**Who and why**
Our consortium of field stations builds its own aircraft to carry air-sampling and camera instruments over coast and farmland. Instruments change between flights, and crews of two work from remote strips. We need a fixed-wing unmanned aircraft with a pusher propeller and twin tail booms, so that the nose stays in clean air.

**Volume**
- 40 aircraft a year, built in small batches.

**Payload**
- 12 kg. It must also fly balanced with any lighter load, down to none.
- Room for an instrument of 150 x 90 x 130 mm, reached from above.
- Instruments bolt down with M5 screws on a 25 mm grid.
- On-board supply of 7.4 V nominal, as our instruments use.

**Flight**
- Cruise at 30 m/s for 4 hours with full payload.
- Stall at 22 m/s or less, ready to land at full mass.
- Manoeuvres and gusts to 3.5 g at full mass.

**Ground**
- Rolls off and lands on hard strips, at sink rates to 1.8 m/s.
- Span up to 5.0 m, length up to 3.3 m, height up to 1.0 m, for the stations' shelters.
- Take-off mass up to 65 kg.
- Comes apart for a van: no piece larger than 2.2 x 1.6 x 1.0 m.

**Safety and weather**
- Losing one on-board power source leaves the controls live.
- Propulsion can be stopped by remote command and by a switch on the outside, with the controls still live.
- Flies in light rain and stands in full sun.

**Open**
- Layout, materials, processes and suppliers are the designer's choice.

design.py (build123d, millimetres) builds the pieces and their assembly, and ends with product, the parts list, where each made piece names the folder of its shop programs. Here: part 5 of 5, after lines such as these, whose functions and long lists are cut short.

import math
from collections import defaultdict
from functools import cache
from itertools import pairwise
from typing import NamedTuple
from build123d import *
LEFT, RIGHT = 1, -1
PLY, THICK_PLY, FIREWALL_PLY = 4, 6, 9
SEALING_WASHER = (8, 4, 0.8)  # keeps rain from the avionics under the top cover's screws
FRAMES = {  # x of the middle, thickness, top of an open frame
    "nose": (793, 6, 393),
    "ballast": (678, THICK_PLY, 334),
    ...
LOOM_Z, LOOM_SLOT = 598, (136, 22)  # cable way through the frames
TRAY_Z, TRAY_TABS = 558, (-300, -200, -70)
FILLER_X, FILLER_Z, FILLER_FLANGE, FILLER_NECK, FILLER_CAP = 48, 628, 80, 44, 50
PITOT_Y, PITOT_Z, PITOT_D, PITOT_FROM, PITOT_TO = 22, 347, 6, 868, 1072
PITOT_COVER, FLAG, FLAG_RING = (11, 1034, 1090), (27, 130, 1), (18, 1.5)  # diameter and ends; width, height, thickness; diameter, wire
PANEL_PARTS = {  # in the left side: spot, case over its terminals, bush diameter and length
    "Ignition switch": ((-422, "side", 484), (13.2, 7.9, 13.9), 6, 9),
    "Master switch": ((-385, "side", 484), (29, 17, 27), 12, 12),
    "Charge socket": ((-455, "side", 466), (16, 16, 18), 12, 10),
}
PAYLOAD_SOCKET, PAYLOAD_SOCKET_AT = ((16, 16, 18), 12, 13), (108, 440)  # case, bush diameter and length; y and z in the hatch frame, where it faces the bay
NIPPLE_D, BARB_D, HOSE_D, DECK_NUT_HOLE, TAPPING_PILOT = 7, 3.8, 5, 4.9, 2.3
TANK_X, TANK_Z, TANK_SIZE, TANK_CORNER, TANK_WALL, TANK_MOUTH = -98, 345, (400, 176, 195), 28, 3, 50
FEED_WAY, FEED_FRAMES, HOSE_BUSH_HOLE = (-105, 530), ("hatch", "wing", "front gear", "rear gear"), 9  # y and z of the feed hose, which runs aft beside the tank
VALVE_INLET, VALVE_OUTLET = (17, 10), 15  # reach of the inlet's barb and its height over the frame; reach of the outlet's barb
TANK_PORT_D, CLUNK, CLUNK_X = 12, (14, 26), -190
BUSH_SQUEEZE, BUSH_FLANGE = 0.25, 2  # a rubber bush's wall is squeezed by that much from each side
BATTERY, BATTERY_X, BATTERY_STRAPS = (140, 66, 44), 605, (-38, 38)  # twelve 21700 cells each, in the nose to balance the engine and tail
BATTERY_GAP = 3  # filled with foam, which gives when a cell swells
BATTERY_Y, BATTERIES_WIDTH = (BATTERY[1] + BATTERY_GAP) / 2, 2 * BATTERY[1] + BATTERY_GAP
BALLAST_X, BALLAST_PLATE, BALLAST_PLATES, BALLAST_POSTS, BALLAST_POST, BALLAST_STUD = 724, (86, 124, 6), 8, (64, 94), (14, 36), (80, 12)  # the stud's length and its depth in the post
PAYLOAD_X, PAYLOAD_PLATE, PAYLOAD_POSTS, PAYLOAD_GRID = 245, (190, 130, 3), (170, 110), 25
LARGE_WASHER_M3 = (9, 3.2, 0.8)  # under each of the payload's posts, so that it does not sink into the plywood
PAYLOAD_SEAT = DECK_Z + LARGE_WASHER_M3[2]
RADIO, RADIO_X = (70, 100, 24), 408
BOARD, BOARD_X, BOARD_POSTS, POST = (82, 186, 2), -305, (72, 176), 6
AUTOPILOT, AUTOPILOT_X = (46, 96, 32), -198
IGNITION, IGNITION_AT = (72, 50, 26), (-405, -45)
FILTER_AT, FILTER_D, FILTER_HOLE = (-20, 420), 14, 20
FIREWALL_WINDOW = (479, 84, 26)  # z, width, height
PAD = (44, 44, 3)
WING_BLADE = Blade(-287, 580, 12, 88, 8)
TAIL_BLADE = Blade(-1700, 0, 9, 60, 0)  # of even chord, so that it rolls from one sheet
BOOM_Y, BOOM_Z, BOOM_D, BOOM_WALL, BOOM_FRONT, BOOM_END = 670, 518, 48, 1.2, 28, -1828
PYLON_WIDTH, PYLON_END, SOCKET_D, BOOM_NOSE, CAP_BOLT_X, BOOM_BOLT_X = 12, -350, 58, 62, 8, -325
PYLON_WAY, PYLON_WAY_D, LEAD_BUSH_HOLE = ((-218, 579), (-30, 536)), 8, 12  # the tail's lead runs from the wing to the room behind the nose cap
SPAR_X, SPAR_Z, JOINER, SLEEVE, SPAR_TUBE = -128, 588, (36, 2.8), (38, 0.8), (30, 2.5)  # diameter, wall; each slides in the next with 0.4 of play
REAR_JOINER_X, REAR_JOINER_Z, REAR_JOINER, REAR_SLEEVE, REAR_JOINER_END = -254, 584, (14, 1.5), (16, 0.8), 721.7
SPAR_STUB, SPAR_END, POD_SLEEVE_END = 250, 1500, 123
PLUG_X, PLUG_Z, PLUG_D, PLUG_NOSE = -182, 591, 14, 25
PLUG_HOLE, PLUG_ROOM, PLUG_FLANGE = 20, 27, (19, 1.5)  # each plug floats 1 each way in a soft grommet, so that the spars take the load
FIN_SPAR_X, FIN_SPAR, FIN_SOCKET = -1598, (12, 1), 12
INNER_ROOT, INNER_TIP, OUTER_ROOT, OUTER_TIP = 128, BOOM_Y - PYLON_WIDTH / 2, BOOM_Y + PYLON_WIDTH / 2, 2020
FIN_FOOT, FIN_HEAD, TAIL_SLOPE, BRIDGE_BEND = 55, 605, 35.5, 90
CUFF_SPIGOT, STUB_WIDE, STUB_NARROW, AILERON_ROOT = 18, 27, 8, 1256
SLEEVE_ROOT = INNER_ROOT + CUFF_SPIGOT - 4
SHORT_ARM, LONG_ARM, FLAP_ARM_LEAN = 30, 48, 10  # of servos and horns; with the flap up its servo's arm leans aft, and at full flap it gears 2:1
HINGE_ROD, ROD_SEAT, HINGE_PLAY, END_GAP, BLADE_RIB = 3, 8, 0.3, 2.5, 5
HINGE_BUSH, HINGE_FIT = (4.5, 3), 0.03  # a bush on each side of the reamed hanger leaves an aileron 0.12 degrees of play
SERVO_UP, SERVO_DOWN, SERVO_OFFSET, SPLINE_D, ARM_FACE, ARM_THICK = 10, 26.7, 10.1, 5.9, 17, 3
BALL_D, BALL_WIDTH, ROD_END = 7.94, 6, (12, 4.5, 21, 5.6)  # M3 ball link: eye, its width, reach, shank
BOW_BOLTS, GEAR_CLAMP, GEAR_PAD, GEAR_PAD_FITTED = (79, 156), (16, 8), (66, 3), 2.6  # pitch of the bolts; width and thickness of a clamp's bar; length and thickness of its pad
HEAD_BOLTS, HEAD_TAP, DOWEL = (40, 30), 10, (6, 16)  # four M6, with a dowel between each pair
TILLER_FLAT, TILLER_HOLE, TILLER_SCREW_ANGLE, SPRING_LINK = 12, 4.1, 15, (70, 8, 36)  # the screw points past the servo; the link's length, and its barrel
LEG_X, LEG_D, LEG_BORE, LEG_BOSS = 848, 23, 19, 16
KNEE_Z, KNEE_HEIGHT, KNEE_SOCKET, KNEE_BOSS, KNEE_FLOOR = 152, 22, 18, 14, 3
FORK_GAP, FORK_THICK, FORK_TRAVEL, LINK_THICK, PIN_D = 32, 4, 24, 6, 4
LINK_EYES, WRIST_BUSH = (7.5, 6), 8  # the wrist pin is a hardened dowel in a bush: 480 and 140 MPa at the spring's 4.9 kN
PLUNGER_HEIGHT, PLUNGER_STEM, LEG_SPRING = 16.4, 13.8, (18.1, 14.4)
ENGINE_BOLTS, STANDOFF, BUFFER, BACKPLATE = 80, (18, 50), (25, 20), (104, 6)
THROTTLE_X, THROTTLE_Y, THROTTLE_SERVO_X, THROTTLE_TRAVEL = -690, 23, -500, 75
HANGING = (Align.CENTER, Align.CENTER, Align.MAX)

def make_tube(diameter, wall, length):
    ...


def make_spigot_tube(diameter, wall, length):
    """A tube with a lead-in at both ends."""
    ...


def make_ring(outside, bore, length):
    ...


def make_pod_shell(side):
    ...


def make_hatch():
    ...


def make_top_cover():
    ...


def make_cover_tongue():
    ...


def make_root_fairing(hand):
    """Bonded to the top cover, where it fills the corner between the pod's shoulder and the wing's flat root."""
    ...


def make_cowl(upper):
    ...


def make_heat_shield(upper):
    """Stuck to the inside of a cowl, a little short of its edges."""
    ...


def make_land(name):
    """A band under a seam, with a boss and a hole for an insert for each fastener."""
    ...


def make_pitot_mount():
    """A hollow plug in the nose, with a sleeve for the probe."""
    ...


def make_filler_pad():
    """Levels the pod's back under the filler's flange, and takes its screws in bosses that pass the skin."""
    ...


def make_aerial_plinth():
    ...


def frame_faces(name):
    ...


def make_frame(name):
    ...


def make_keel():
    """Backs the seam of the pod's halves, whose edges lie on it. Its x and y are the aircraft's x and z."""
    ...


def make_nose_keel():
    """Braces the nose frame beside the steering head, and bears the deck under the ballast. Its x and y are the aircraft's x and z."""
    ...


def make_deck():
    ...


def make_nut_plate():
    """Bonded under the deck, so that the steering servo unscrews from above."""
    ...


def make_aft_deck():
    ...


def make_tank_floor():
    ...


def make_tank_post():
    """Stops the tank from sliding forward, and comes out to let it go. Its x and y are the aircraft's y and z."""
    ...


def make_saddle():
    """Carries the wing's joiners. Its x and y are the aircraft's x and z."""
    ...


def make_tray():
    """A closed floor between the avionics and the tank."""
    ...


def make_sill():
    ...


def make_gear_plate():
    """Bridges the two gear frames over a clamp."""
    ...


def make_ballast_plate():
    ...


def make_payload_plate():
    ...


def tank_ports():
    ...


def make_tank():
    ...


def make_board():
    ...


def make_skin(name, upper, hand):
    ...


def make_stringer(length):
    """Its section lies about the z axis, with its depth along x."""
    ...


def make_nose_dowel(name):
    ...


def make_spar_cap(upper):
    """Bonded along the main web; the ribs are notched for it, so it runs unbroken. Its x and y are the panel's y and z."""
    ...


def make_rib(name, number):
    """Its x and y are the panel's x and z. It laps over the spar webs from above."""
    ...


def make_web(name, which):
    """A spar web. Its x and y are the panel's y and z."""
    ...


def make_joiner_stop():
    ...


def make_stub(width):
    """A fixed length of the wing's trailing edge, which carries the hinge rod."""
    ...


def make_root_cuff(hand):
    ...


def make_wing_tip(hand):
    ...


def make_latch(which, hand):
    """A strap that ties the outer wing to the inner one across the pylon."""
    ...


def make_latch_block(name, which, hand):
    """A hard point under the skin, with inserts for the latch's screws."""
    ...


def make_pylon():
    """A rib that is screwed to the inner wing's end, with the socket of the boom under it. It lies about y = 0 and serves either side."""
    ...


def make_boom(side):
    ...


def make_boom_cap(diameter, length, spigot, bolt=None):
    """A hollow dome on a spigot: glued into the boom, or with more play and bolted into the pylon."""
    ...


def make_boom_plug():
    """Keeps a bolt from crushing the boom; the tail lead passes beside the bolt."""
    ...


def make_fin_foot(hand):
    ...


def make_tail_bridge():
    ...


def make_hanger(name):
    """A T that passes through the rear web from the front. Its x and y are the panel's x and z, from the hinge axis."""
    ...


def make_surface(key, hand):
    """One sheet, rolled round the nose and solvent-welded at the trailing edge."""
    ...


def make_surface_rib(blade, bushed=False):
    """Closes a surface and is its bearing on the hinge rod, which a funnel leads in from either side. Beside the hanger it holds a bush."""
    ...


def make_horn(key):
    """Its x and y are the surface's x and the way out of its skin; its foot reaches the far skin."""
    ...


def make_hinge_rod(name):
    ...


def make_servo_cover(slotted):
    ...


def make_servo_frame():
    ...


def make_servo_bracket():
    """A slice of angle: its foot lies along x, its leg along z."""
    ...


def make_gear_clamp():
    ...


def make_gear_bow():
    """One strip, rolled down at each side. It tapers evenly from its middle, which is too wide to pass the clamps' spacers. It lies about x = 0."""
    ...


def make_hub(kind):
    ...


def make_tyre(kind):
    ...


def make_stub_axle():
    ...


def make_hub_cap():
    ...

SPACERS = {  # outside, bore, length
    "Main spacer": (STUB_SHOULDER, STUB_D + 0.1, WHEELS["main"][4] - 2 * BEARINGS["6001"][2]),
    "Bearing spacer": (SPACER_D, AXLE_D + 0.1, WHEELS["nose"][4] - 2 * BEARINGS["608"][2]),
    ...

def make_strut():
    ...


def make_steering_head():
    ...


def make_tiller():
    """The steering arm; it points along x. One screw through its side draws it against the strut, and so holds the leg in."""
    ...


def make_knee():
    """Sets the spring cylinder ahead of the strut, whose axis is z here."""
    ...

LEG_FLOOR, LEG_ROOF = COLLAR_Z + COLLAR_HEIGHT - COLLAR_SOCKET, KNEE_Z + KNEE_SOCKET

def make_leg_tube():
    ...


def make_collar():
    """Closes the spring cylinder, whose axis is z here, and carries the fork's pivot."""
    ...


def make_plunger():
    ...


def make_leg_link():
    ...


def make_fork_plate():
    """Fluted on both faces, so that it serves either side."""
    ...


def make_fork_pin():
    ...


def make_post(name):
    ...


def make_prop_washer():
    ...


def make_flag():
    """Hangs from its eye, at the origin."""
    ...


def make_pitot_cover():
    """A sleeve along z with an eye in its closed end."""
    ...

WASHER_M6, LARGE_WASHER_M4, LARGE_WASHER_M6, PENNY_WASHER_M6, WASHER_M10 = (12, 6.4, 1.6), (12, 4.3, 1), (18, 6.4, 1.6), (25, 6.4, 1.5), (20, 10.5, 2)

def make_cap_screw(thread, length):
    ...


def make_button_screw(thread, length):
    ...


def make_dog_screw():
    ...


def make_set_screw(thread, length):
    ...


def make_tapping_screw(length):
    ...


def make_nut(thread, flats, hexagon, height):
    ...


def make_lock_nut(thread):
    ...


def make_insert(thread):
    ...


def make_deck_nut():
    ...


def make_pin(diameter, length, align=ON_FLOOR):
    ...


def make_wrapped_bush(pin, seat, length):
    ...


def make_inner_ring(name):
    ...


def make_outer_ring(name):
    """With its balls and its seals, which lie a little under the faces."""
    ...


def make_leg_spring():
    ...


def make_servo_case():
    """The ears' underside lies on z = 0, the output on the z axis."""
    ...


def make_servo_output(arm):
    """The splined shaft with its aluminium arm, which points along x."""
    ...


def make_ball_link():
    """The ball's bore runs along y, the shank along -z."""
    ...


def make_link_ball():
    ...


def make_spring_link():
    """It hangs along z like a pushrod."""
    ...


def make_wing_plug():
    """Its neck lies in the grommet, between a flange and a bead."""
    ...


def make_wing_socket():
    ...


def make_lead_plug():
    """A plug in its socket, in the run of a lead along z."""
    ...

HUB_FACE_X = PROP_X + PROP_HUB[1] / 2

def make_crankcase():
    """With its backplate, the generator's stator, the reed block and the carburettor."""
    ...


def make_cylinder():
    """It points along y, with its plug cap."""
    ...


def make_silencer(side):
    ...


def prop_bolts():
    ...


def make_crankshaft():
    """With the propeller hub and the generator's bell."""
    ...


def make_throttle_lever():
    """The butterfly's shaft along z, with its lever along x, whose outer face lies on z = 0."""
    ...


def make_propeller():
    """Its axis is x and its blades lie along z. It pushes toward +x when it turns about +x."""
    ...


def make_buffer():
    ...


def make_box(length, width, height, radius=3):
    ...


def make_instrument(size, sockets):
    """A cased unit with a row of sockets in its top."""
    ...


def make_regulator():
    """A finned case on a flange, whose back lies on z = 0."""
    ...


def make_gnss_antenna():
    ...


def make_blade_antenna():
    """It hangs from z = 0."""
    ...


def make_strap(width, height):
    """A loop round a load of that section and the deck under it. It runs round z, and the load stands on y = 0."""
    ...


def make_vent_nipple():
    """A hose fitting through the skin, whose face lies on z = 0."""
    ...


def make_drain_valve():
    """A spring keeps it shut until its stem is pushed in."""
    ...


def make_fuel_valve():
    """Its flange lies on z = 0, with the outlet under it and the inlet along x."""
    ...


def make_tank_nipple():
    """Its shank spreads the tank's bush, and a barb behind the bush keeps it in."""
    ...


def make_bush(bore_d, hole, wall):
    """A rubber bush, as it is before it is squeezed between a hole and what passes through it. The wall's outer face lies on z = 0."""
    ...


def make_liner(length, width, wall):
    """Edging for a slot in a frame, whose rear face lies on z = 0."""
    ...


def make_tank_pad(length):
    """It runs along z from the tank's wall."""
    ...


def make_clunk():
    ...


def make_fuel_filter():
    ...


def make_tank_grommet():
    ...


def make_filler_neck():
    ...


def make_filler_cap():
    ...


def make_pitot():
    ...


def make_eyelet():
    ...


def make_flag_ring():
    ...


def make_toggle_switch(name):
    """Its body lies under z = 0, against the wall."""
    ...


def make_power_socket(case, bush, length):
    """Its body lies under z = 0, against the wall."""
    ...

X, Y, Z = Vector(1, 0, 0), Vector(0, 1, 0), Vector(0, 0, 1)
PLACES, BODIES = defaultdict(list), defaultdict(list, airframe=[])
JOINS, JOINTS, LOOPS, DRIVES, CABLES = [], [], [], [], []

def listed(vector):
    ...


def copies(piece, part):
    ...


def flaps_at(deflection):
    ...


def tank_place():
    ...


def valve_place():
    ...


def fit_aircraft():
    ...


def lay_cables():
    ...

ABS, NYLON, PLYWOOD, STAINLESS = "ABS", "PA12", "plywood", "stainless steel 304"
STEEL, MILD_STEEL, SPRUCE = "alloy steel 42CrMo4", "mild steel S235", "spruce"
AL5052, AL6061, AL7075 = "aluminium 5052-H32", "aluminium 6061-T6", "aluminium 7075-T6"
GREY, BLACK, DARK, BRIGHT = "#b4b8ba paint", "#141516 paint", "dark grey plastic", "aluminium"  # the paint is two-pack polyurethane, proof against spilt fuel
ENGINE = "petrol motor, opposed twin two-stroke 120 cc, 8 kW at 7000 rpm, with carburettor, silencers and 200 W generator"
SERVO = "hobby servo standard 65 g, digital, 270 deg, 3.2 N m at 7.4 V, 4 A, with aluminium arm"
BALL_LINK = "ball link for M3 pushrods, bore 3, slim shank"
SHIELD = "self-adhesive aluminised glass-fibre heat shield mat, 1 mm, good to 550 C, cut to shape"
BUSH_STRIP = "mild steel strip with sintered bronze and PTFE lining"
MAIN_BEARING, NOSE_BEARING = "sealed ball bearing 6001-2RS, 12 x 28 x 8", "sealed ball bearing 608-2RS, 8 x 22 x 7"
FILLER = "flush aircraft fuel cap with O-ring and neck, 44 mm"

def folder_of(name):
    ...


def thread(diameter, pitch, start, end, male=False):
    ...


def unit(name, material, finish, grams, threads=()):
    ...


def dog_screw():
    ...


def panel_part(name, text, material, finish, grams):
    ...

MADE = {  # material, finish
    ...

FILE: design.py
    "Hatch rear land": (NYLON, DARK),
    "Hatch front land": (NYLON, DARK),
    "Cover land": (NYLON, DARK),
    "Upper cowl land": (NYLON, DARK),
    "Lower cowl land": (NYLON, DARK),
    "Pitot mount": (NYLON, DARK),
    "Filler pad": (NYLON, GREY),
    "Aerial plinth": (NYLON, GREY),
    "Nose frame": (AL6061, BRIGHT),
    "Ballast frame": (PLYWOOD, PLYWOOD),
    "Bay frame": (PLYWOOD, PLYWOOD),
    "Payload frame": (PLYWOOD, PLYWOOD),
    "Hatch frame": (PLYWOOD, PLYWOOD),
    "Wing frame": (PLYWOOD, PLYWOOD),
    "Front gear frame": (AL6061, BRIGHT),
    "Rear gear frame": (PLYWOOD, PLYWOOD),
    "Firewall": (PLYWOOD, PLYWOOD),
    "Keel": (PLYWOOD, PLYWOOD),
    "Nose keel": (PLYWOOD, PLYWOOD),
    "Deck": (PLYWOOD, PLYWOOD),
    "Aft deck": (PLYWOOD, PLYWOOD),
    "Tank floor": (PLYWOOD, PLYWOOD),
    "Tray": (PLYWOOD, PLYWOOD),
    "Sill": (AL6061, BRIGHT),
    "Tank post": (PLYWOOD, PLYWOOD),
    "Saddle": (AL6061, BRIGHT),
    "Nut plate": (AL6061, BRIGHT),
    "Gear plate": (AL6061, BRIGHT),
    "Payload plate": (AL6061, BRIGHT),
    "Ballast plate": (MILD_STEEL, "zinc steel"),
    "Ballast post": (AL6061, BRIGHT),
    "Tank": ("HDPE", "white plastic"),
    "Distribution board": ("FR4", "green plastic"),
    "Pod sleeve": (AL6061, BRIGHT),
    "Wing sleeve": (AL6061, BRIGHT),
    "Rear sleeve": (AL6061, BRIGHT),
    "Joiner": (AL7075, BRIGHT),
    "Rear joiner": (AL7075, BRIGHT),
    "Spar tube": (AL7075, BRIGHT),
    "Fin spar": (AL7075, BRIGHT),
    "Left inner wing upper skin": (ABS, GREY),
    "Left inner wing lower skin": (ABS, GREY),
    "Right inner wing upper skin": (ABS, GREY),
    "Right inner wing lower skin": (ABS, GREY),
    "Inner wing rib": (PLYWOOD, PLYWOOD),
    "Inner wing end rib": (AL6061, BRIGHT),
    "Inner wing front web": (PLYWOOD, PLYWOOD),
    "Inner wing main web": (PLYWOOD, PLYWOOD),
    "Inner wing rear web": (PLYWOOD, PLYWOOD),
    "Inner wing dowel": (SPRUCE, SPRUCE),
    "Inner wing hinge rod": (STAINLESS, "stainless steel"),
    "Left outer wing upper skin": (ABS, GREY),
    "Left outer wing lower skin": (ABS, GREY),
    "Right outer wing upper skin": (ABS, GREY),
    "Right outer wing lower skin": (ABS, GREY),
    "Outer wing rib A": (PLYWOOD, PLYWOOD),
    "Outer wing rib B": (PLYWOOD, PLYWOOD),
    "Outer wing rib C": (PLYWOOD, PLYWOOD),
    "Outer wing rib D": (PLYWOOD, PLYWOOD),
    "Outer wing rib E": (PLYWOOD, PLYWOOD),
    "Outer wing rib F": (PLYWOOD, PLYWOOD),
    "Outer wing rib G": (PLYWOOD, PLYWOOD),
    "Outer wing rib H": (PLYWOOD, PLYWOOD),
    "Outer wing rib I": (PLYWOOD, PLYWOOD),
    "Outer wing front web": (PLYWOOD, PLYWOOD),
    "Outer wing main web": (PLYWOOD, PLYWOOD),
    "Outer wing rear web": (PLYWOOD, PLYWOOD),
    "Outer wing dowel": (SPRUCE, SPRUCE),
    "Joiner stop": (PLYWOOD, PLYWOOD),
    "Upper spar cap": (AL7075, BRIGHT),
    "Lower spar cap": (AL7075, BRIGHT),
    "Stringer 184": (SPRUCE, SPRUCE),
    "Stringer 210": (SPRUCE, SPRUCE),
    "Stringer 215": (SPRUCE, SPRUCE),
    "Stringer 434": (SPRUCE, SPRUCE),
    "Stringer 484": (SPRUCE, SPRUCE),
    "Outer wing hinge rod": (STAINLESS, "stainless steel"),
    "Left fin outer skin": (ABS, GREY),
    "Left fin inner skin": (ABS, GREY),
    "Right fin outer skin": (ABS, GREY),
    "Right fin inner skin": (ABS, GREY),
    "Fin rib A": (PLYWOOD, PLYWOOD),
    "Fin rib B": (PLYWOOD, PLYWOOD),
    "Fin rib C": (PLYWOOD, PLYWOOD),
    "Fin rib D": (PLYWOOD, PLYWOOD),
    "Fin rib E": (PLYWOOD, PLYWOOD),
    "Fin rear web": (PLYWOOD, PLYWOOD),
    "Fin hinge rod": (STAINLESS, "stainless steel"),
    "Wide stub": (NYLON, GREY),
    "Narrow stub": (NYLON, GREY),
    "Left root cuff": (NYLON, GREY),
    "Left wing tip": (NYLON, GREY),
    "Left latch": (NYLON, BLACK),
    "Left rear latch": (NYLON, BLACK),
    "Left inner wing latch block": (NYLON, DARK),
    "Left inner wing rear latch block": (NYLON, DARK),
    "Left outer wing latch block": (NYLON, DARK),
    "Left outer wing rear latch block": (NYLON, DARK),
    "Left boom": (AL6061, BLACK),
    "Left fin foot": (NYLON, GREY),
    "Left inner flap": (ABS, GREY),
    "Left outer flap": (ABS, GREY),
    "Left aileron": (ABS, GREY),
    "Left ruddervator": (ABS, GREY),
    "Right root cuff": (NYLON, GREY),
    "Right wing tip": (NYLON, GREY),
    "Right latch": (NYLON, BLACK),
    "Right rear latch": (NYLON, BLACK),
    "Right inner wing latch block": (NYLON, DARK),
    "Right inner wing rear latch block": (NYLON, DARK),
    "Right outer wing latch block": (NYLON, DARK),
    "Right outer wing rear latch block": (NYLON, DARK),
    "Right boom": (AL6061, BLACK),
    "Right fin foot": (NYLON, GREY),
    "Right inner flap": (ABS, GREY),
    "Right outer flap": (ABS, GREY),
    "Right aileron": (ABS, GREY),
    "Right ruddervator": (ABS, GREY),
    "Pylon": (NYLON, BLACK),
    "Boom nose cap": (NYLON, BLACK),
    "Boom tail cap": (NYLON, BLACK),
    "Boom plug": (NYLON, DARK),
    "Tail bridge": (NYLON, GREY),
    "Surface rib": (NYLON, "grey plastic"),
    "Ruddervator rib": (NYLON, "grey plastic"),
    "Bushed surface rib": (NYLON, "grey plastic"),
    "Bushed ruddervator rib": (NYLON, "grey plastic"),
    "Flap horn": (AL6061, BLACK),
    "Aileron horn": (AL6061, BLACK),
    "Ruddervator horn": (AL6061, BLACK),
    "Wing hanger": (AL6061, BRIGHT),
    "Fin hanger": (AL6061, BRIGHT),
    "Flap servo cover": (AL5052, GREY),
    "Slotted servo cover": (AL5052, GREY),
    "Servo frame": (AL6061, BRIGHT),
    "Servo bracket": (AL6061, BRIGHT),
    "Gear bow": (AL7075, GREY),
    "Gear clamp": (AL7075, BLACK),
    "Main hub": (AL6061, BRIGHT),
    "Nose hub": (AL6061, BRIGHT),
    "Stub axle": (STEEL, "nickel"),
    "Hub cap": (AL6061, BRIGHT),
    "Main spacer": (AL6061, BRIGHT),
    "Bearing spacer": (AL6061, BRIGHT),
    "Fork spacer": (AL6061, BRIGHT),
    "Strut spacer": (AL6061, BRIGHT),
    "Gear spacer": (AL6061, BRIGHT),
    "Clamp spacer": (AL6061, BRIGHT),
    "Strut": (AL7075, BRIGHT),
    "Steering head": (AL6061, BRIGHT),
    "Tiller": (AL7075, BRIGHT),
    "Knee": (AL7075, BRIGHT),
    "Leg tube": (AL7075, BRIGHT),
    "Collar": (AL7075, BRIGHT),
    "Leg link": (AL7075, BRIGHT),
    "Fork plate": (AL7075, BRIGHT),
    "Plunger": ("phosphor bronze", "bronze"),
    "Fork pin": (STEEL, "nickel"),
    "Nose axle": (STEEL, "nickel"),
    "Engine standoff": (AL6061, BRIGHT),
    "Propeller washer": (AL7075, BRIGHT),
    "Flag": ("fabric", "#b0142a fabric"),
}
HARD_DOWEL = unit("hardened dowel pin 6 m6 x 16, steel, ISO 8734", "hardened steel, 60 HRC", "ground steel", 3.55)
BOUGHT = {
    "Crankcase": unit(ENGINE, "aluminium", BRIGHT, 1350),
    "Crankshaft": unit(ENGINE, "steel", BRIGHT, 950, [thread(5, 0.8, (HUB_FACE_X, y, z), (HUB_FACE_X + 16, y, z)) for y, z in prop_bolts()]),
    "Cylinder": unit(ENGINE, "aluminium", BRIGHT, 430),
    "Left silencer": unit(ENGINE, "aluminium", BRIGHT, 130),
    "Right silencer": unit(ENGINE, "aluminium", BRIGHT, 130),
    "Throttle lever": unit(ENGINE, "steel", "zinc steel", 10, [thread(3, 0.5, (SHORT_ARM, 0, 0), (SHORT_ARM, 0, -ARM_THICK))]),
    "Propeller": unit("carbon pusher propeller 25 x 15, wide blades", "carbon laminate", BLACK, 250),
    "Engine buffer": unit("captive rubber buffer mount 25 x 20 M6 with interlocked cores, NBR 40 Shore, two studs 18 mm", "zinc steel", "black rubber", 34,
                          [thread(6, 1, (0, 0, BUFFER[1]), (0, 0, BUFFER[1] + 18), male=True), thread(6, 1, (0, 0, 0), (0, 0, -18), male=True)]),
    "Upper heat shield": unit(SHIELD, "glass fabric", BRIGHT, 22),
    "Lower heat shield": unit(SHIELD, "glass fabric", BRIGHT, 18),
    "Servo case": unit(SERVO, "aluminium", "black plastic", 64),
    "Servo output": unit(SERVO, "aluminium", "#6b2a50 paint", 5, [thread(3, 0.5, (SHORT_ARM, 0, ARM_FACE), (SHORT_ARM, 0, ARM_FACE - ARM_THICK))]),
    "Ball link": unit(BALL_LINK, "zinc steel", "zinc steel", 4.5, [thread(3, 0.5, (0, 0, -ROD_END[2]), (0, 0, 10 - ROD_END[2]))]),
    "Link ball": unit(BALL_LINK, "bearing steel", "chrome", 1.5),
    "Pushrod M3x45": {"bought": "ROD M3x45", "finish": "blackened steel"},
    "Pushrod M3x70": {"bought": "ROD M3x70", "finish": "blackened steel"},
    "Pushrod M3x85": {"bought": "ROD M3x85", "finish": "blackened steel"},
    "Pushrod M3x165": {"bought": "ROD M3x165", "finish": "blackened steel"},
    "Spring link": unit("double-acting servo saver link 70 mm, M3 ends, gives above 70 N", "steel", "zinc steel", 11,
                        [thread(3, 0.5, (0, 0, 0), (0, 0, -12), male=True), thread(3, 0.5, (0, 0, 12 - SPRING_LINK[0]), (0, 0, -SPRING_LINK[0]), male=True)]),
    "Main tyre": unit("foam-filled rubber tyre 115 x 36", "rubber", "#2b2a26 rubber", 130),
    "Nose tyre": unit("foam-filled rubber tyre 100 x 28", "rubber", "#2b2a26 rubber", 85),
    "Bearing 6001 inner ring": unit(MAIN_BEARING, "bearing steel", "ground steel", 7),
    "Bearing 6001 outer ring": unit(MAIN_BEARING, "bearing steel", "ground steel", 15),
    "Bearing 608 inner ring": unit(NOSE_BEARING, "bearing steel", "ground steel", 3.5),
    "Bearing 608 outer ring": unit(NOSE_BEARING, "bearing steel", "ground steel", 8.5),
    "Bearing 6004 inner ring": {"bought": "BEARING 6004"},
    "Bearing 6004 outer ring": {"bought": "BEARING 6004"},
    "Bearing 6203 inner ring": {"bought": "BEARING 6203"},
    "Bearing 6203 outer ring": {"bought": "BEARING 6203"},
    "Leg spring": unit("friction ring spring 18.1 x 14.4, 21 elements, 5 kN, 8.4 travel, greased", "spring steel", "blackened steel", 28),
    "Gear pad": unit("rubber pad 66 x 16 x 3, 70 Shore", "rubber NBR", "black rubber", 4),
    "Cross pin": {"bought": "ISO2338 4x28"},
    "Wrist pin": HARD_DOWEL,
    "Head dowel": HARD_DOWEL,
    "Wrist bush": unit("wrapped composite bush 6 x 8 x 6", BUSH_STRIP, "tin-plated steel", 0.99),
    "Hinge bush": unit("wrapped composite bush 3 x 4.5 x 3", BUSH_STRIP, "tin-plated steel", 0.2),
    "Wing plug": unit("keyed blind-mate plug for a grommet, 14 mm, 12 poles, 7 A a pole", "brass", "black plastic", 12),
    "Plug grommet": unit("soft silicone grommet 14 x 20 for 4 mm, 30 Shore", "silicone", "black rubber", 2),
    "Wing socket": unit("keyed blind-mate socket, 14 mm, 12 poles, 7 A a pole", "brass", "black plastic", 12),
    "Lead plug": unit("in-line latching plug and socket, 3 poles, 5 A", "PA6", "black plastic", 2),
    "Battery": unit("lithium-ion pack 7.4 V 27 Ah, 60 A, with protection, thermistor and XT90 socket", "lithium cells", "blue plastic", 900),
    "Autopilot": unit("autopilot with gyros, barometer and airspeed sensor, 14 servo outputs, 5 V 2.5 W", "aluminium", "orange paint", 110),
    "Radio": unit("data link radio 7.4 V 8 W", "aluminium", "dark grey paint", 220),
    "GNSS antenna": unit("GNSS receiver with compass, 5 V 0.5 W", "ABS", "black plastic", 45),
    "Ignition unit": unit("twin ignition unit 7.4 V 6 W", "aluminium", BRIGHT, 190),
    "Generator regulator": unit("finned generator rectifier and charge regulator, 8.6 V 20 A", "aluminium", "black paint", 190),
    "Blade antenna": unit("blade antenna for the data link", "PC", "#e6e4d8 paint", 45),
    "Ignition switch": panel_part("Ignition switch", "miniature toggle switch, on-off, 28 V 5 A", "brass", "chrome", 4.3),
    "Switch nut": {"bought": "ISO4035 M6x0.75"},
    "Master switch": panel_part("Master switch", "sealed toggle switch with locking lever, two poles, on-off, 12 V 60 A", "brass", "chrome", 35),
    "Charge socket": panel_part("Charge socket", "keyed panel socket, 2 poles, 10 A", "brass", "nickel", 12),
    "Payload socket": unit("keyed panel socket, 2 poles, 10 A, with long bush", "brass", "nickel", 13,
                           [thread(PAYLOAD_SOCKET[1], 0.75, (0, 0, PAYLOAD_SOCKET[2]), (0, 0, 0), male=True)]),
    "Panel nut M12": {"bought": "ISO4035 M12x0.75"},
    "Pitot probe": unit("pitot probe, 6 mm", "stainless steel", "stainless steel", 20),
    "Pitot cover": unit("pitot cover for a 6 mm probe", "acetal", "black plastic", 5),
    "Eyelet": unit("brass eyelet 5 mm, as set", "brass", "nickel", 0.3),
    "Flag ring": unit("wire split ring, 18 mm", "spring steel", "nickel", 1.2),
    "Filler neck": unit(FILLER, "aluminium", BRIGHT, 80),
    "Filler cap": unit(FILLER, "aluminium", BRIGHT, 45),
    "Tank grommet": unit("filler neck grommet 44 x 50", "rubber NBR", "black rubber", 5),
    "Tank bush": unit("fuel tank bush 7 x 12", "rubber NBR", "black rubber", 1),
    "Tank nipple": unit("barbed push-in tank nipple for 3 mm hose", "brass", "nickel", 4),
    "Clunk": unit("fuel clunk with felt filter, for 3 mm hose", "brass", "nickel", 14),
    "Vent nipple": unit("bulkhead nipple for 3 mm hose", "brass", "nickel", 4),
    "Drain valve": unit("spring-closed fuel drain valve for 3 mm hose", "brass", "nickel", 7),
    "Fuel valve": unit("normally closed solenoid valve for petrol, angle pattern, FKM seat, for 3 mm hose, 7.4 V 1.5 W", "brass", "nickel", 60),
    "Filter bush": unit("bulkhead bush 14 x 20", "rubber NBR", "black rubber", 3),
    "Hose bush": unit("rubber grommet 5 x 9 for 4 mm", "rubber NBR", "black rubber", 0.5),
    "Lead bush": unit("rubber grommet 8 x 12 for 4 mm", "rubber NBR", "black rubber", 0.6),
    "Rear tank pad": unit("rigid foam block 80 x 24 x 51", "foam", "dark grey plastic", 6),
    "Tray pad": unit("rigid foam block 80 x 24 x 14", "foam", "dark grey plastic", 2),
    "Tank pad": unit("rigid foam block 80 x 24 x 28", "foam", "dark grey plastic", 4),
    "Loom liner": unit("rubber edging strip for 6 mm, cut to length", "rubber NBR", "black rubber", 4),
    "Firewall liner": unit("rubber edging strip for 9 mm, cut to length", "rubber FKM", "black rubber", 4),
    "Fuel filter": unit("in-line fuel filter for 3 mm hose", "aluminium", BRIGHT, 12),
    "Battery strap": unit("hook-and-loop strap 25 x 450", "fabric", "black fabric", 9),
    "Battery cushion": unit("self-adhesive foam tape 44 x 3, cut to length", "foam", "dark grey plastic", 2),
    "Foam pad": unit("damping foam tape pad 44 x 44 x 3", "foam", "dark grey plastic", 2),
    "Post": unit("spacer sleeve 6 x 3.2 x 6", "aluminium", BRIGHT, 0.3),
    "Deck nut M3": unit("knurled and flanged press-in nut for wood, M3", "brass", "brass", 0.8, [thread(3, 0.5, (0, 0, PLY - 0.2), (0, 0, -1))]),
    "Screw M3x5": {"bought": "ISO7380 M3x5", "finish": "stainless steel"},
    "Screw M3x6": {"bought": "ISO7380 M3x6", "finish": "stainless steel"},
    "Screw M3x8": {"bought": "ISO7380 M3x8", "finish": "stainless steel"},
    "Screw M3x10": {"bought": "ISO7380 M3x10", "finish": "stainless steel"},
    "Screw M3x12": {"bought": "ISO7380 M3x12", "finish": "stainless steel"},
    "Screw M3x14": {"bought": "ISO7380 M3x14", "finish": "stainless steel"},
    "Screw M3x16": {"bought": "ISO7380 M3x16", "finish": "stainless steel"},
    "Screw M4x8": {"bought": "ISO7380 M4x8", "finish": "stainless steel"},
    "Screw M4x10": {"bought": "ISO7380 M4x10", "finish": "stainless steel"},
    "Screw M4x12": {"bought": "ISO7380 M4x12", "finish": "stainless steel"},
    "Screw M4x14": {"bought": "ISO7380 M4x14", "finish": "stainless steel"},
    "Screw M4x16": {"bought": "ISO7380 M4x16", "finish": "stainless steel"},
    "Screw M5x16": {"bought": "ISO7380 M5x16", "finish": "stainless steel"},
    "Screw M6x14": {"bought": "ISO7380 M6x14", "finish": "stainless steel"},
    "Screw M6x16": {"bought": "ISO7380 M6x16", "finish": "stainless steel"},
    "Boom bolt M5x60": {"bought": "ISO7380 M5x60", "finish": "blackened steel"},
    "Link screw M3x10": {"bought": "ISO4762 M3x10"},
    "Link screw M3x14": {"bought": "ISO4762 M3x14"},
    "Bolt M5x40": {"bought": "ISO4762 M5x40"},
    "Bolt M6x20": {"bought": "ISO4762 M6x20"},
    "Bolt M6x65": {"bought": "ISO4762 M6x65", "finish": "blackened steel"},
    "Ballast stud": {"bought": "ROD M6x80"},
    "Dog screw M5": dog_screw(),
    "Set screw M3x8": {"bought": "ISO4026 M3x8"},
    "Set screw M3x10": {"bought": "ISO4026 M3x10"},
    "Aerial screw": {"bought": "TAPPING 2.9x13"},
    "Filler screw": {"bought": "TAPPING 2.9x9.5"},
    "Bridge screw": {"bought": "TAPPING 2.9x9.5"},
    "Lock nut M3": {"bought": "ISO10511 M3"},
    "Lock nut M5": {"bought": "ISO7040 M5"},
    "Lock nut M6": {"bought": "ISO7040 M6"},
    "Lock nut M10": {"bought": "ISO7040 M10"},
    "Sealing washer": unit("sealing washer 8 x 4 x 0.8", "rubber EPDM", "grey rubber", 0.05),
    "Washer M6": {"bought": "ISO7089 M6"},
    "Washer M10": {"bought": "ISO7089 M10"},
    "Large washer M3": unit("large or penny washer ISO7093 M3, 9 x 0.8, zinc steel", "mild steel", "zinc steel", 0.35),
    "Large washer M4": unit("large or penny washer ISO7093 M4, 12 x 1, zinc steel", "mild steel", "zinc steel", 0.8),
    "Large washer M6": unit("large or penny washer ISO7093 M6, 18 x 1.6, zinc steel", "mild steel", "zinc steel", 2.8),
    "Penny washer M6": unit("large or penny washer M6, 25 x 1.5, zinc steel", "mild steel", "zinc steel", 5.4),
    "Insert M3": {"bought": "INSERT M3x6"},
    "Insert M4": {"bought": "INSERT M4x6"},
    "Insert M5": {"bought": "INSERT M5x10"},
}

if __name__ == "__main__":
    order = fit_aircraft()
    lay_cables()
    assembly = Compound(children=[
        *copies("Left pod shell", make_pod_shell(LEFT)),  # Left pod shell
        *copies("Right pod shell", make_pod_shell(RIGHT)),  # Right pod shell
        *copies("Hatch", make_hatch()),  # Hatch
        *copies("Top cover", make_top_cover()),  # Top cover
        *copies("Cover tongue", make_cover_tongue()),  # Cover tongue
        *copies("Left root fairing", make_root_fairing(LEFT)),  # Left root fairing
        *copies("Right root fairing", make_root_fairing(RIGHT)),  # Right root fairing
        *copies("Upper cowl", make_cowl(True)),  # Upper cowl
        *copies("Lower cowl", make_cowl(False)),  # Lower cowl
        *copies("Hatch rear land", make_land("hatch rear")),  # Hatch rear land
        *copies("Hatch front land", make_land("hatch front")),  # Hatch front land
        *copies("Cover land", make_land("cover")),  # Cover land
        *copies("Upper cowl land", make_land("upper cowl")),  # Upper cowl land
        *copies("Lower cowl land", make_land("lower cowl")),  # Lower cowl land
        *copies("Pitot mount", make_pitot_mount()),  # Pitot mount
        *copies("Filler pad", make_filler_pad()),  # Filler pad
        *copies("Aerial plinth", make_aerial_plinth()),  # Aerial plinth
        *copies("Nose frame", make_frame("nose")),  # Nose frame
        *copies("Ballast frame", make_frame("ballast")),  # Ballast frame
        *copies("Bay frame", make_frame("bay")),  # Bay frame
        *copies("Payload frame", make_frame("payload")),  # Payload frame
        *copies("Hatch frame", make_frame("hatch")),  # Hatch frame
        *copies("Wing frame", make_frame("wing")),  # Wing frame
        *copies("Front gear frame", make_frame("front gear")),  # Front gear frame
        *copies("Rear gear frame", make_frame("rear gear")),  # Rear gear frame
        *copies("Firewall", make_frame("firewall")),  # Firewall
        *copies("Keel", make_keel()),  # Keel
        *copies("Nose keel", make_nose_keel()),  # Nose keel
        *copies("Deck", make_deck()),  # Deck
        *copies("Aft deck", make_aft_deck()),  # Aft deck
        *copies("Tank floor", make_tank_floor()),  # Tank floor
        *copies("Tray", make_tray()),  # Tray
        *copies("Sill", make_sill()),  # Sill
        *copies("Tank post", make_tank_post()),  # Tank post
        *copies("Saddle", make_saddle()),  # Saddle
        *copies("Nut plate", make_nut_plate()),  # Nut plate
        *copies("Gear plate", make_gear_plate()),  # Gear plate
        *copies("Payload plate", make_payload_plate()),  # Payload plate
        *copies("Ballast plate", make_ballast_plate()),  # Ballast plate
        *copies("Ballast post", make_post("Ballast post")),  # Ballast post
        *copies("Tank", make_tank()),  # Tank
        *copies("Distribution board", make_board()),  # Distribution board
        *copies("Pod sleeve", make_tube(*SLEEVE, 2 * POD_SLEEVE_END)),  # Pod sleeve
        *copies("Wing sleeve", make_tube(*SLEEVE, INNER_TIP - SLEEVE_ROOT)),  # Wing sleeve
        *copies("Rear sleeve", make_tube(*REAR_SLEEVE, INNER_TIP - SLEEVE_ROOT)),  # Rear sleeve
        *copies("Joiner", make_spigot_tube(*JOINER, 2 * OUTER_ROOT)),  # Joiner
        *copies("Rear joiner", make_spigot_tube(*REAR_JOINER, 2 * REAR_JOINER_END)),  # Rear joiner
        *copies("Spar tube", make_spigot_tube(*SPAR_TUBE, SPAR_END - OUTER_ROOT + SPAR_STUB)),  # Spar tube
        *copies("Fin spar", make_tube(*FIN_SPAR, FIN_HEAD - FIN_FOOT + 3 * FIN_SOCKET - 1)),  # Fin spar
        *copies("Left inner wing upper skin", make_skin("inner wing", True, LEFT)),  # Left inner wing upper skin
        *copies("Left inner wing lower skin", make_skin("inner wing", False, LEFT)),  # Left inner wing lower skin
        *copies("Right inner wing upper skin", make_skin("inner wing", True, RIGHT)),  # Right inner wing upper skin
        *copies("Right inner wing lower skin", make_skin("inner wing", False, RIGHT)),  # Right inner wing lower skin
        *copies("Inner wing rib", make_rib("inner wing", 0)),  # Inner wing rib
        *copies("Inner wing end rib", make_rib("inner wing", -1)),  # Inner wing end rib
        *copies("Inner wing front web", make_web("inner wing", "front")),  # Inner wing front web
        *copies("Inner wing main web", make_web("inner wing", "main")),  # Inner wing main web
        *copies("Inner wing rear web", make_web("inner wing", "rear")),  # Inner wing rear web
        *copies("Inner wing dowel", make_nose_dowel("inner wing")),  # Inner wing dowel
        *copies("Inner wing hinge rod", make_hinge_rod("inner wing")),  # Inner wing hinge rod
        *copies("Left outer wing upper skin", make_skin("outer wing", True, LEFT)),  # Left outer wing upper skin
        *copies("Left outer wing lower skin", make_skin("outer wing", False, LEFT)),  # Left outer wing lower skin
        *copies("Right outer wing upper skin", make_skin("outer wing", True, RIGHT)),  # Right outer wing upper skin
        *copies("Right outer wing lower skin", make_skin("outer wing", False, RIGHT)),  # Right outer wing lower skin
        *copies("Outer wing rib A", make_rib("outer wing", 0)),  # Outer wing rib A
        *copies("Outer wing rib B", make_rib("outer wing", 1)),  # Outer wing rib B
        *copies("Outer wing rib C", make_rib("outer wing", 2)),  # Outer wing rib C
        *copies("Outer wing rib D", make_rib("outer wing", 3)),  # Outer wing rib D
        *copies("Outer wing rib E", make_rib("outer wing", 4)),  # Outer wing rib E
        *copies("Outer wing rib F", make_rib("outer wing", 5)),  # Outer wing rib F
        *copies("Outer wing rib G", make_rib("outer wing", 6)),  # Outer wing rib G
        *copies("Outer wing rib H", make_rib("outer wing", 7)),  # Outer wing rib H
        *copies("Outer wing rib I", make_rib("outer wing", 8)),  # Outer wing rib I
        *copies("Outer wing front web", make_web("outer wing", "front")),  # Outer wing front web
        *copies("Outer wing main web", make_web("outer wing", "main")),  # Outer wing main web
        *copies("Outer wing rear web", make_web("outer wing", "rear")),  # Outer wing rear web
        *copies("Outer wing dowel", make_nose_dowel("outer wing")),  # Outer wing dowel
        *copies("Joiner stop", make_joiner_stop()),  # Joiner stop
        *copies("Upper spar cap", make_spar_cap(True)),  # Upper spar cap
        *copies("Lower spar cap", make_spar_cap(False)),  # Lower spar cap
        *copies("Stringer 184", make_stringer(184)),  # Stringer 184
        *copies("Stringer 210", make_stringer(210)),  # Stringer 210
        *copies("Stringer 215", make_stringer(215)),  # Stringer 215
        *copies("Stringer 434", make_stringer(434)),  # Stringer 434
        *copies("Stringer 484", make_stringer(484)),  # Stringer 484
        *copies("Outer wing hinge rod", make_hinge_rod("outer wing")),  # Outer wing hinge rod
        *copies("Left fin outer skin", make_skin("fin", True, -LEFT)),  # Left fin outer skin
        *copies("Left fin inner skin", make_skin("fin", False, -LEFT)),  # Left fin inner skin
        *copies("Right fin outer skin", make_skin("fin", True, -RIGHT)),  # Right fin outer skin
        *copies("Right fin inner skin", make_skin("fin", False, -RIGHT)),  # Right fin inner skin
        *copies("Fin rib A", make_rib("fin", 0)),  # Fin rib A
        *copies("Fin rib B", make_rib("fin", 1)),  # Fin rib B
        *copies("Fin rib C", make_rib("fin", 2)),  # Fin rib C
        *copies("Fin rib D", make_rib("fin", 3)),  # Fin rib D
        *copies("Fin rib E", make_rib("fin", 4)),  # Fin rib E
        *copies("Fin rear web", make_web("fin", "rear")),  # Fin rear web
        *copies("Fin hinge rod", make_hinge_rod("fin")),  # Fin hinge rod
        *copies("Wide stub", make_stub(STUB_WIDE)),  # Wide stub
        *copies("Narrow stub", make_stub(STUB_NARROW)),  # Narrow stub
        *copies("Left root cuff", make_root_cuff(LEFT)),  # Left root cuff
        *copies("Left wing tip", make_wing_tip(LEFT)),  # Left wing tip
        *copies("Left latch", make_latch("latch", LEFT)),  # Left latch
        *copies("Left rear latch", make_latch("rear latch", LEFT)),  # Left rear latch
        *copies("Left inner wing latch block", make_latch_block("inner wing", "latch", LEFT)),  # Left inner wing latch block
        *copies("Left inner wing rear latch block", make_latch_block("inner wing", "rear latch", LEFT)),  # Left inner wing rear latch block
        *copies("Left outer wing latch block", make_latch_block("outer wing", "latch", LEFT)),  # Left outer wing latch block
        *copies("Left outer wing rear latch block", make_latch_block("outer wing", "rear latch", LEFT)),  # Left outer wing rear latch block
        *copies("Left boom", make_boom(LEFT)),  # Left boom
        *copies("Left fin foot", make_fin_foot(-LEFT)),  # Left fin foot
        *copies("Left inner flap", make_surface("inner flap", LEFT)),  # Left inner flap
        *copies("Left outer flap", make_surface("outer flap", LEFT)),  # Left outer flap
        *copies("Left aileron", make_surface("aileron", LEFT)),  # Left aileron
        *copies("Left ruddervator", make_surface("ruddervator", -LEFT)),  # Left ruddervator
        *copies("Right root cuff", make_root_cuff(RIGHT)),  # Right root cuff
        *copies("Right wing tip", make_wing_tip(RIGHT)),  # Right wing tip
        *copies("Right latch", make_latch("latch", RIGHT)),  # Right latch
        *copies("Right rear latch", make_latch("rear latch", RIGHT)),  # Right rear latch
        *copies("Right inner wing latch block", make_latch_block("inner wing", "latch", RIGHT)),  # Right inner wing latch block
        *copies("Right inner wing rear latch block", make_latch_block("inner wing", "rear latch", RIGHT)),  # Right inner wing rear latch block
        *copies("Right outer wing latch block", make_latch_block("outer wing", "latch", RIGHT)),  # Right outer wing latch block
        *copies("Right outer wing rear latch block", make_latch_block("outer wing", "rear latch", RIGHT)),  # Right outer wing rear latch block
        *copies("Right boom", make_boom(RIGHT)),  # Right boom
        *copies("Right fin foot", make_fin_foot(-RIGHT)),  # Right fin foot
        *copies("Right inner flap", make_surface("inner flap", RIGHT)),  # Right inner flap
        *copies("Right outer flap", make_surface("outer flap", RIGHT)),  # Right outer flap
        *copies("Right aileron", make_surface("aileron", RIGHT)),  # Right aileron
        *copies("Right ruddervator", make_surface("ruddervator", -RIGHT)),  # Right ruddervator
        *copies("Pylon", make_pylon()),  # Pylon
        *copies("Boom nose cap", make_boom_cap(SOCKET_D, BOOM_NOSE, 32, BOOM_FRONT - CAP_BOLT_X)),  # Boom nose cap
        *copies("Boom tail cap", make_boom_cap(BOOM_D, 28, 12)),  # Boom tail cap
        *copies("Boom plug", make_boom_plug()),  # Boom plug
        *copies("Tail bridge", make_tail_bridge()),  # Tail bridge
        *copies("Surface rib", make_surface_rib(WING_BLADE)),  # Surface rib
        *copies("Ruddervator rib", make_surface_rib(TAIL_BLADE)),  # Ruddervator rib
        *copies("Bushed surface rib", make_surface_rib(WING_BLADE, bushed=True)),  # Bushed surface rib
        *copies("Bushed ruddervator rib", make_surface_rib(TAIL_BLADE, bushed=True)),  # Bushed ruddervator rib
        *copies("Flap horn", make_horn("inner flap")),  # Flap horn
        *copies("Aileron horn", make_horn("aileron")),  # Aileron horn
        *copies("Ruddervator horn", make_horn("ruddervator")),  # Ruddervator horn
        *copies("Wing hanger", make_hanger("inner wing")),  # Wing hanger
        *copies("Fin hanger", make_hanger("fin")),  # Fin hanger
        *copies("Flap servo cover", make_servo_cover(False)),  # Flap servo cover
        *copies("Slotted servo cover", make_servo_cover(True)),  # Slotted servo cover
        *copies("Servo frame", make_servo_frame()),  # Servo frame
        *copies("Servo bracket", make_servo_bracket()),  # Servo bracket
        *copies("Gear bow", make_gear_bow()),  # Gear bow
        *copies("Gear clamp", make_gear_clamp()),  # Gear clamp
        *copies("Main hub", make_hub("main")),  # Main hub
        *copies("Nose hub", make_hub("nose")),  # Nose hub
        *copies("Stub axle", make_stub_axle()),  # Stub axle
        *copies("Hub cap", make_hub_cap()),  # Hub cap
        *copies("Main spacer", make_ring(*SPACERS["Main spacer"])),  # Main spacer
        *copies("Bearing spacer", make_ring(*SPACERS["Bearing spacer"])),  # Bearing spacer
        *copies("Fork spacer", make_ring(*SPACERS["Fork spacer"])),  # Fork spacer
        *copies("Strut spacer", make_ring(*SPACERS["Strut spacer"])),  # Strut spacer
        *copies("Gear spacer", make_ring(*SPACERS["Gear spacer"])),  # Gear spacer
        *copies("Clamp spacer", make_ring(*SPACERS["Clamp spacer"])),  # Clamp spacer
        *copies("Strut", make_strut()),  # Strut
        *copies("Steering head", make_steering_head()),  # Steering head
        *copies("Tiller", make_tiller()),  # Tiller
        *copies("Knee", make_knee()),  # Knee
        *copies("Leg tube", make_leg_tube()),  # Leg tube
        *copies("Collar", make_collar()),  # Collar
        *copies("Leg link", make_leg_link()),  # Leg link
        *copies("Fork plate", make_fork_plate()),  # Fork plate
        *copies("Plunger", make_plunger()),  # Plunger
        *copies("Fork pin", make_fork_pin()),  # Fork pin
        *copies("Nose axle", make_post("Nose axle")),  # Nose axle
        *copies("Engine standoff", make_post("Engine standoff")),  # Engine standoff
        *copies("Propeller washer", make_prop_washer()),  # Propeller washer
        *copies("Flag", make_flag()),  # Flag
        *copies("Crankcase", make_crankcase()),  # Crankcase
        *copies("Crankshaft", make_crankshaft()),  # Crankshaft
        *copies("Cylinder", make_cylinder()),  # Cylinder
        *copies("Left silencer", make_silencer(LEFT)),  # Left silencer
        *copies("Right silencer", make_silencer(RIGHT)),  # Right silencer
        *copies("Throttle lever", make_throttle_lever()),  # Throttle lever
        *copies("Propeller", make_propeller()),  # Propeller
        *copies("Engine buffer", make_buffer()),  # Engine buffer
        *copies("Upper heat shield", make_heat_shield(True)),  # Upper heat shield
        *copies("Lower heat shield", make_heat_shield(False)),  # Lower heat shield
        *copies("Servo case", make_servo_case()),  # Servo case
        *copies("Servo output", make_servo_output(SHORT_ARM)),  # Servo output
        *copies("Ball link", make_ball_link()),  # Ball link
        *copies("Link ball", make_link_ball()),  # Link ball
        *copies("Pushrod M3x45", make_pin(3, 45, HANGING)),  # Pushrod M3x45
        *copies("Pushrod M3x70", make_pin(3, 70, HANGING)),  # Pushrod M3x70
        *copies("Pushrod M3x85", make_pin(3, 85, HANGING)),  # Pushrod M3x85
        *copies("Pushrod M3x165", make_pin(3, 165, HANGING)),  # Pushrod M3x165
        *copies("Spring link", make_spring_link()),  # Spring link
        *copies("Main tyre", make_tyre("main")),  # Main tyre
        *copies("Nose tyre", make_tyre("nose")),  # Nose tyre
        *copies("Bearing 6001 inner ring", make_inner_ring("6001")),  # Bearing 6001 inner ring
        *copies("Bearing 6001 outer ring", make_outer_ring("6001")),  # Bearing 6001 outer ring
        *copies("Bearing 608 inner ring", make_inner_ring("608")),  # Bearing 608 inner ring
        *copies("Bearing 608 outer ring", make_outer_ring("608")),  # Bearing 608 outer ring
        *copies("Bearing 6004 inner ring", make_inner_ring("6004")),  # Bearing 6004 inner ring
        *copies("Bearing 6004 outer ring", make_outer_ring("6004")),  # Bearing 6004 outer ring
        *copies("Bearing 6203 inner ring", make_inner_ring("6203")),  # Bearing 6203 inner ring
        *copies("Bearing 6203 outer ring", make_outer_ring("6203")),  # Bearing 6203 outer ring
        *copies("Leg spring", make_leg_spring()),  # Leg spring
        *copies("Gear pad", make_box(GEAR_PAD[0], GEAR_CLAMP[0], GEAR_PAD[1], 1)),  # Gear pad
        *copies("Cross pin", make_pin(PIN_D, 2 * KNEE_BOSS)),  # Cross pin
        *copies("Wrist pin", make_pin(*DOWEL)),  # Wrist pin
        *copies("Head dowel", make_pin(*DOWEL)),  # Head dowel
        *copies("Wrist bush", make_wrapped_bush(DOWEL[0], WRIST_BUSH, LINK_THICK)),  # Wrist bush
        *copies("Hinge bush", make_wrapped_bush(HINGE_ROD, *HINGE_BUSH)),  # Hinge bush
        *copies("Wing plug", make_wing_plug()),  # Wing plug
        *copies("Plug grommet", make_bush(PLUG_D, PLUG_HOLE, PLY)),  # Plug grommet
        *copies("Wing socket", make_wing_socket()),  # Wing socket
        *copies("Lead plug", make_lead_plug()),  # Lead plug
        *copies("Battery", make_box(*BATTERY)),  # Battery
        *copies("Autopilot", make_instrument(AUTOPILOT, 4)),  # Autopilot

        *copies("Radio", make_instrument(RADIO, 3)),  # Radio
        *copies("GNSS antenna", make_gnss_antenna()),  # GNSS antenna
        *copies("Ignition unit", make_instrument(IGNITION, 2)),  # Ignition unit
        *copies("Generator regulator", make_regulator()),  # Generator regulator
        *copies("Blade antenna", make_blade_antenna()),  # Blade antenna
        *copies("Ignition switch", make_toggle_switch("Ignition switch")),  # Ignition switch
        *copies("Switch nut", make_nut(6, 10, 3.2, 3.2)),  # Switch nut
        *copies("Master switch", make_toggle_switch("Master switch")),  # Master switch
        *copies("Charge socket", make_power_socket(*PANEL_PARTS["Charge socket"][1:])),  # Charge socket
        *copies("Payload socket", make_power_socket(*PAYLOAD_SOCKET)),  # Payload socket
        *copies("Panel nut M12", make_nut(12, 18, 6, 6)),  # Panel nut M12
        *copies("Pitot probe", make_pitot()),  # Pitot probe
        *copies("Pitot cover", make_pitot_cover()),  # Pitot cover
        *copies("Eyelet", make_eyelet()),  # Eyelet
        *copies("Flag ring", make_flag_ring()),  # Flag ring
        *copies("Filler neck", make_filler_neck()),  # Filler neck
        *copies("Filler cap", make_filler_cap()),  # Filler cap
        *copies("Tank grommet", make_tank_grommet()),  # Tank grommet
        *copies("Tank bush", make_bush(NIPPLE_D, TANK_PORT_D, TANK_WALL)),  # Tank bush
        *copies("Tank nipple", make_tank_nipple()),  # Tank nipple
        *copies("Clunk", make_clunk()),  # Clunk
        *copies("Vent nipple", make_vent_nipple()),  # Vent nipple
        *copies("Drain valve", make_drain_valve()),  # Drain valve
        *copies("Fuel valve", make_fuel_valve()),  # Fuel valve
        *copies("Filter bush", make_bush(FILTER_D, FILTER_HOLE, FIREWALL_PLY)),  # Filter bush
        *copies("Hose bush", make_bush(HOSE_D + 2 * BUSH_SQUEEZE, HOSE_BUSH_HOLE, FRAMES["front gear"][1])),  # Hose bush
        *copies("Lead bush", make_bush(PYLON_WAY_D + 2 * BUSH_SQUEEZE, LEAD_BUSH_HOLE, PLY)),  # Lead bush
        *copies("Rear tank pad", make_tank_pad(TANK_X - TANK_SIZE[0] / 2 - frame_faces("rear gear")[1])),  # Rear tank pad
        *copies("Tray pad", make_tank_pad(TRAY_Z - PLY - TANK_Z - TANK_SIZE[2])),  # Tray pad
        *copies("Tank pad", make_tank_pad(frame_faces("hatch")[1] - TANK_X - TANK_SIZE[0] / 2)),  # Tank pad
        *copies("Loom liner", make_liner(*LOOM_SLOT, THICK_PLY)),  # Loom liner
        *copies("Firewall liner", make_liner(*FIREWALL_WINDOW[1:], FIREWALL_PLY)),  # Firewall liner
        *copies("Fuel filter", make_fuel_filter()),  # Fuel filter
        *copies("Battery strap", make_strap(BATTERIES_WIDTH, BATTERY[2])),  # Battery strap
        *copies("Battery cushion", make_box(BATTERY[0], BATTERY_GAP, BATTERY[2], radius=0.5)),  # Battery cushion
        *copies("Foam pad", make_box(*PAD)),  # Foam pad
        *copies("Post", make_ring(6, 3.2, POST)),  # Post
        *copies("Deck nut M3", make_deck_nut()),  # Deck nut M3
        *copies("Screw M3x5", make_button_screw(3, 5)),  # Screw M3x5
        *copies("Screw M3x6", make_button_screw(3, 6)),  # Screw M3x6
        *copies("Screw M3x8", make_button_screw(3, 8)),  # Screw M3x8
        *copies("Screw M3x10", make_button_screw(3, 10)),  # Screw M3x10
        *copies("Screw M3x12", make_button_screw(3, 12)),  # Screw M3x12
        *copies("Screw M3x14", make_button_screw(3, 14)),  # Screw M3x14
        *copies("Screw M3x16", make_button_screw(3, 16)),  # Screw M3x16
        *copies("Screw M4x8", make_button_screw(4, 8)),  # Screw M4x8
        *copies("Screw M4x10", make_button_screw(4, 10)),  # Screw M4x10
        *copies("Screw M4x12", make_button_screw(4, 12)),  # Screw M4x12
        *copies("Screw M4x14", make_button_screw(4, 14)),  # Screw M4x14
        *copies("Screw M4x16", make_button_screw(4, 16)),  # Screw M4x16
        *copies("Screw M5x16", make_button_screw(5, 16)),  # Screw M5x16
        *copies("Screw M6x14", make_button_screw(6, 14)),  # Screw M6x14
        *copies("Screw M6x16", make_button_screw(6, 16)),  # Screw M6x16
        *copies("Boom bolt M5x60", make_button_screw(5, 60)),  # Boom bolt M5x60
        *copies("Link screw M3x10", make_cap_screw(3, 10)),  # Link screw M3x10
        *copies("Link screw M3x14", make_cap_screw(3, 14)),  # Link screw M3x14
        *copies("Bolt M5x40", make_cap_screw(5, 40)),  # Bolt M5x40
        *copies("Bolt M6x20", make_cap_screw(6, 20)),  # Bolt M6x20
        *copies("Bolt M6x65", make_cap_screw(6, 65)),  # Bolt M6x65
        *copies("Ballast stud", make_pin(6, BALLAST_STUD[0], HANGING)),  # Ballast stud
        *copies("Dog screw M5", make_dog_screw()),  # Dog screw M5
        *copies("Set screw M3x8", make_set_screw(3, 8)),  # Set screw M3x8
        *copies("Set screw M3x10", make_set_screw(3, 10)),  # Set screw M3x10
        *copies("Aerial screw", make_tapping_screw(13)),  # Aerial screw
        *copies("Filler screw", make_tapping_screw(9.5)),  # Filler screw
        *copies("Bridge screw", make_tapping_screw(9.5)),  # Bridge screw
        *copies("Lock nut M3", make_lock_nut(3)),  # Lock nut M3
        *copies("Lock nut M5", make_lock_nut(5)),  # Lock nut M5
        *copies("Lock nut M6", make_lock_nut(6)),  # Lock nut M6
        *copies("Lock nut M10", make_lock_nut(10)),  # Lock nut M10
        *copies("Sealing washer", make_ring(*SEALING_WASHER)),  # Sealing washer
        *copies("Washer M6", make_ring(*WASHER_M6)),  # Washer M6
        *copies("Washer M10", make_ring(*WASHER_M10)),  # Washer M10
        *copies("Large washer M3", make_ring(*LARGE_WASHER_M3)),  # Large washer M3
        *copies("Large washer M4", make_ring(*LARGE_WASHER_M4)),  # Large washer M4
        *copies("Large washer M6", make_ring(*LARGE_WASHER_M6)),  # Large washer M6
        *copies("Penny washer M6", make_ring(*PENNY_WASHER_M6)),  # Penny washer M6
        *copies("Insert M3", make_insert(3)),  # Insert M3
        *copies("Insert M4", make_insert(4)),  # Insert M4
        *copies("Insert M5", make_insert(5)),  # Insert M5
    ])
    pieces = {name: {"folder": folder_of(name), "material": material, "finish": finish} for name, (material, finish) in MADE.items()} | BOUGHT

    feed = Plane(tank_place() * tank_ports()[0].location)
    product = {
        "name": "Twin-boom pusher UAV",
        "yearly": 40,
        "pieces": pieces,
        "bodies": dict(BODIES),
        "joins": JOINS,
        "joints": JOINTS,
        "loops": LOOPS,
        "drives": DRIVES,
        "stops": [{"joint": "nose fork", "at": 0, "between": ["Plunger-1", "Collar-1"]}, {"joint": "nose fork", "at": FORK_TRAVEL, "between": ["Plunger-1", "Knee-1"]}],
        "springs": [{"copy": "Leg spring-1", "from": ["plunger", [LEG_X, 0, LEG_FLOOR + PLUNGER_HEIGHT]], "to": ["nose strut", [LEG_X, 0, LEG_ROOF]]}],
        "rolls": {"along": [1, 0, 0], "wheels": [["left wheel", "Main tyre-1"], ["right wheel", "Main tyre-2"], ["nose wheel", "Nose tyre-1"]]},
        "balances": True,  # it flies
        "tools": [{"on": "Payload plate-1", "at": [PAYLOAD_X, 0, PAYLOAD_SEAT + POST + PAYLOAD_PLATE[2]], "payload_kg": 12}],
        "tolerances": {"together": [["Steering head", "Nose frame"]]},  # the dowel holes are reamed through both, which then stay a pair
        "cables": CABLES,
        "order": order,
        "show": [
            {"move": {"pitot cover": PITOT_TO - PITOT_COVER[1] + 20}, "seconds": 0.4},
            {"move": {"left aileron": 20, "right aileron": -20, "left ruddervator": 25, "right ruddervator": -25, "steering": 30}, "seconds": 0.8},
            {"move": {"left aileron": -20, "right aileron": 20, "left ruddervator": -25, "right ruddervator": 25, "steering": -30}, "seconds": 1.2},
            {"move": {"left aileron": 0, "right aileron": 0, "left ruddervator": 0, "right ruddervator": 0, "steering": 0, "propeller": 360, **flaps_at(45)}, "seconds": 1.2},
            {"move": {"throttle": THROTTLE_TRAVEL, "propeller": 1440, **flaps_at(15)}, "seconds": 1, "steady": True},
            {"move": {"roll": 900, "propeller": 4320, "left ruddervator": -20, "right ruddervator": -20}, "seconds": 2, "steady": True},
        ],
        "spec": {"size": [None, 4500, None], "volts": 7.4,
                 "grams": 35000,
                 "flows": [{"of": "petrol", "bar": 0.05, "in": [FILLER_X, 0, FILLER_Z - 30], "out": listed(feed.origin + feed.z_dir * 11), "bore": 2},  # hoses join the two
                           {"of": "petrol", "bar": 0.05, "in": listed(valve_place().from_local_coords((VALVE_INLET[0] - 2, 0, VALVE_INLET[1]))), "out": listed(valve_place().origin - X * (VALVE_OUTLET - 2)), "bore": 2},
                           {"of": "petrol", "bar": 0.05, "in": [FRAMES["firewall"][0] + 26, *FILTER_AT], "out": [FRAMES["firewall"][0] - 26, *FILTER_AT], "bore": 2}],
                 "hot": {"Crankcase-1": 100, "Cylinder-1": 180, "Cylinder-2": 180, "Left silencer-1": 300, "Right silencer-1": 300}},
    }
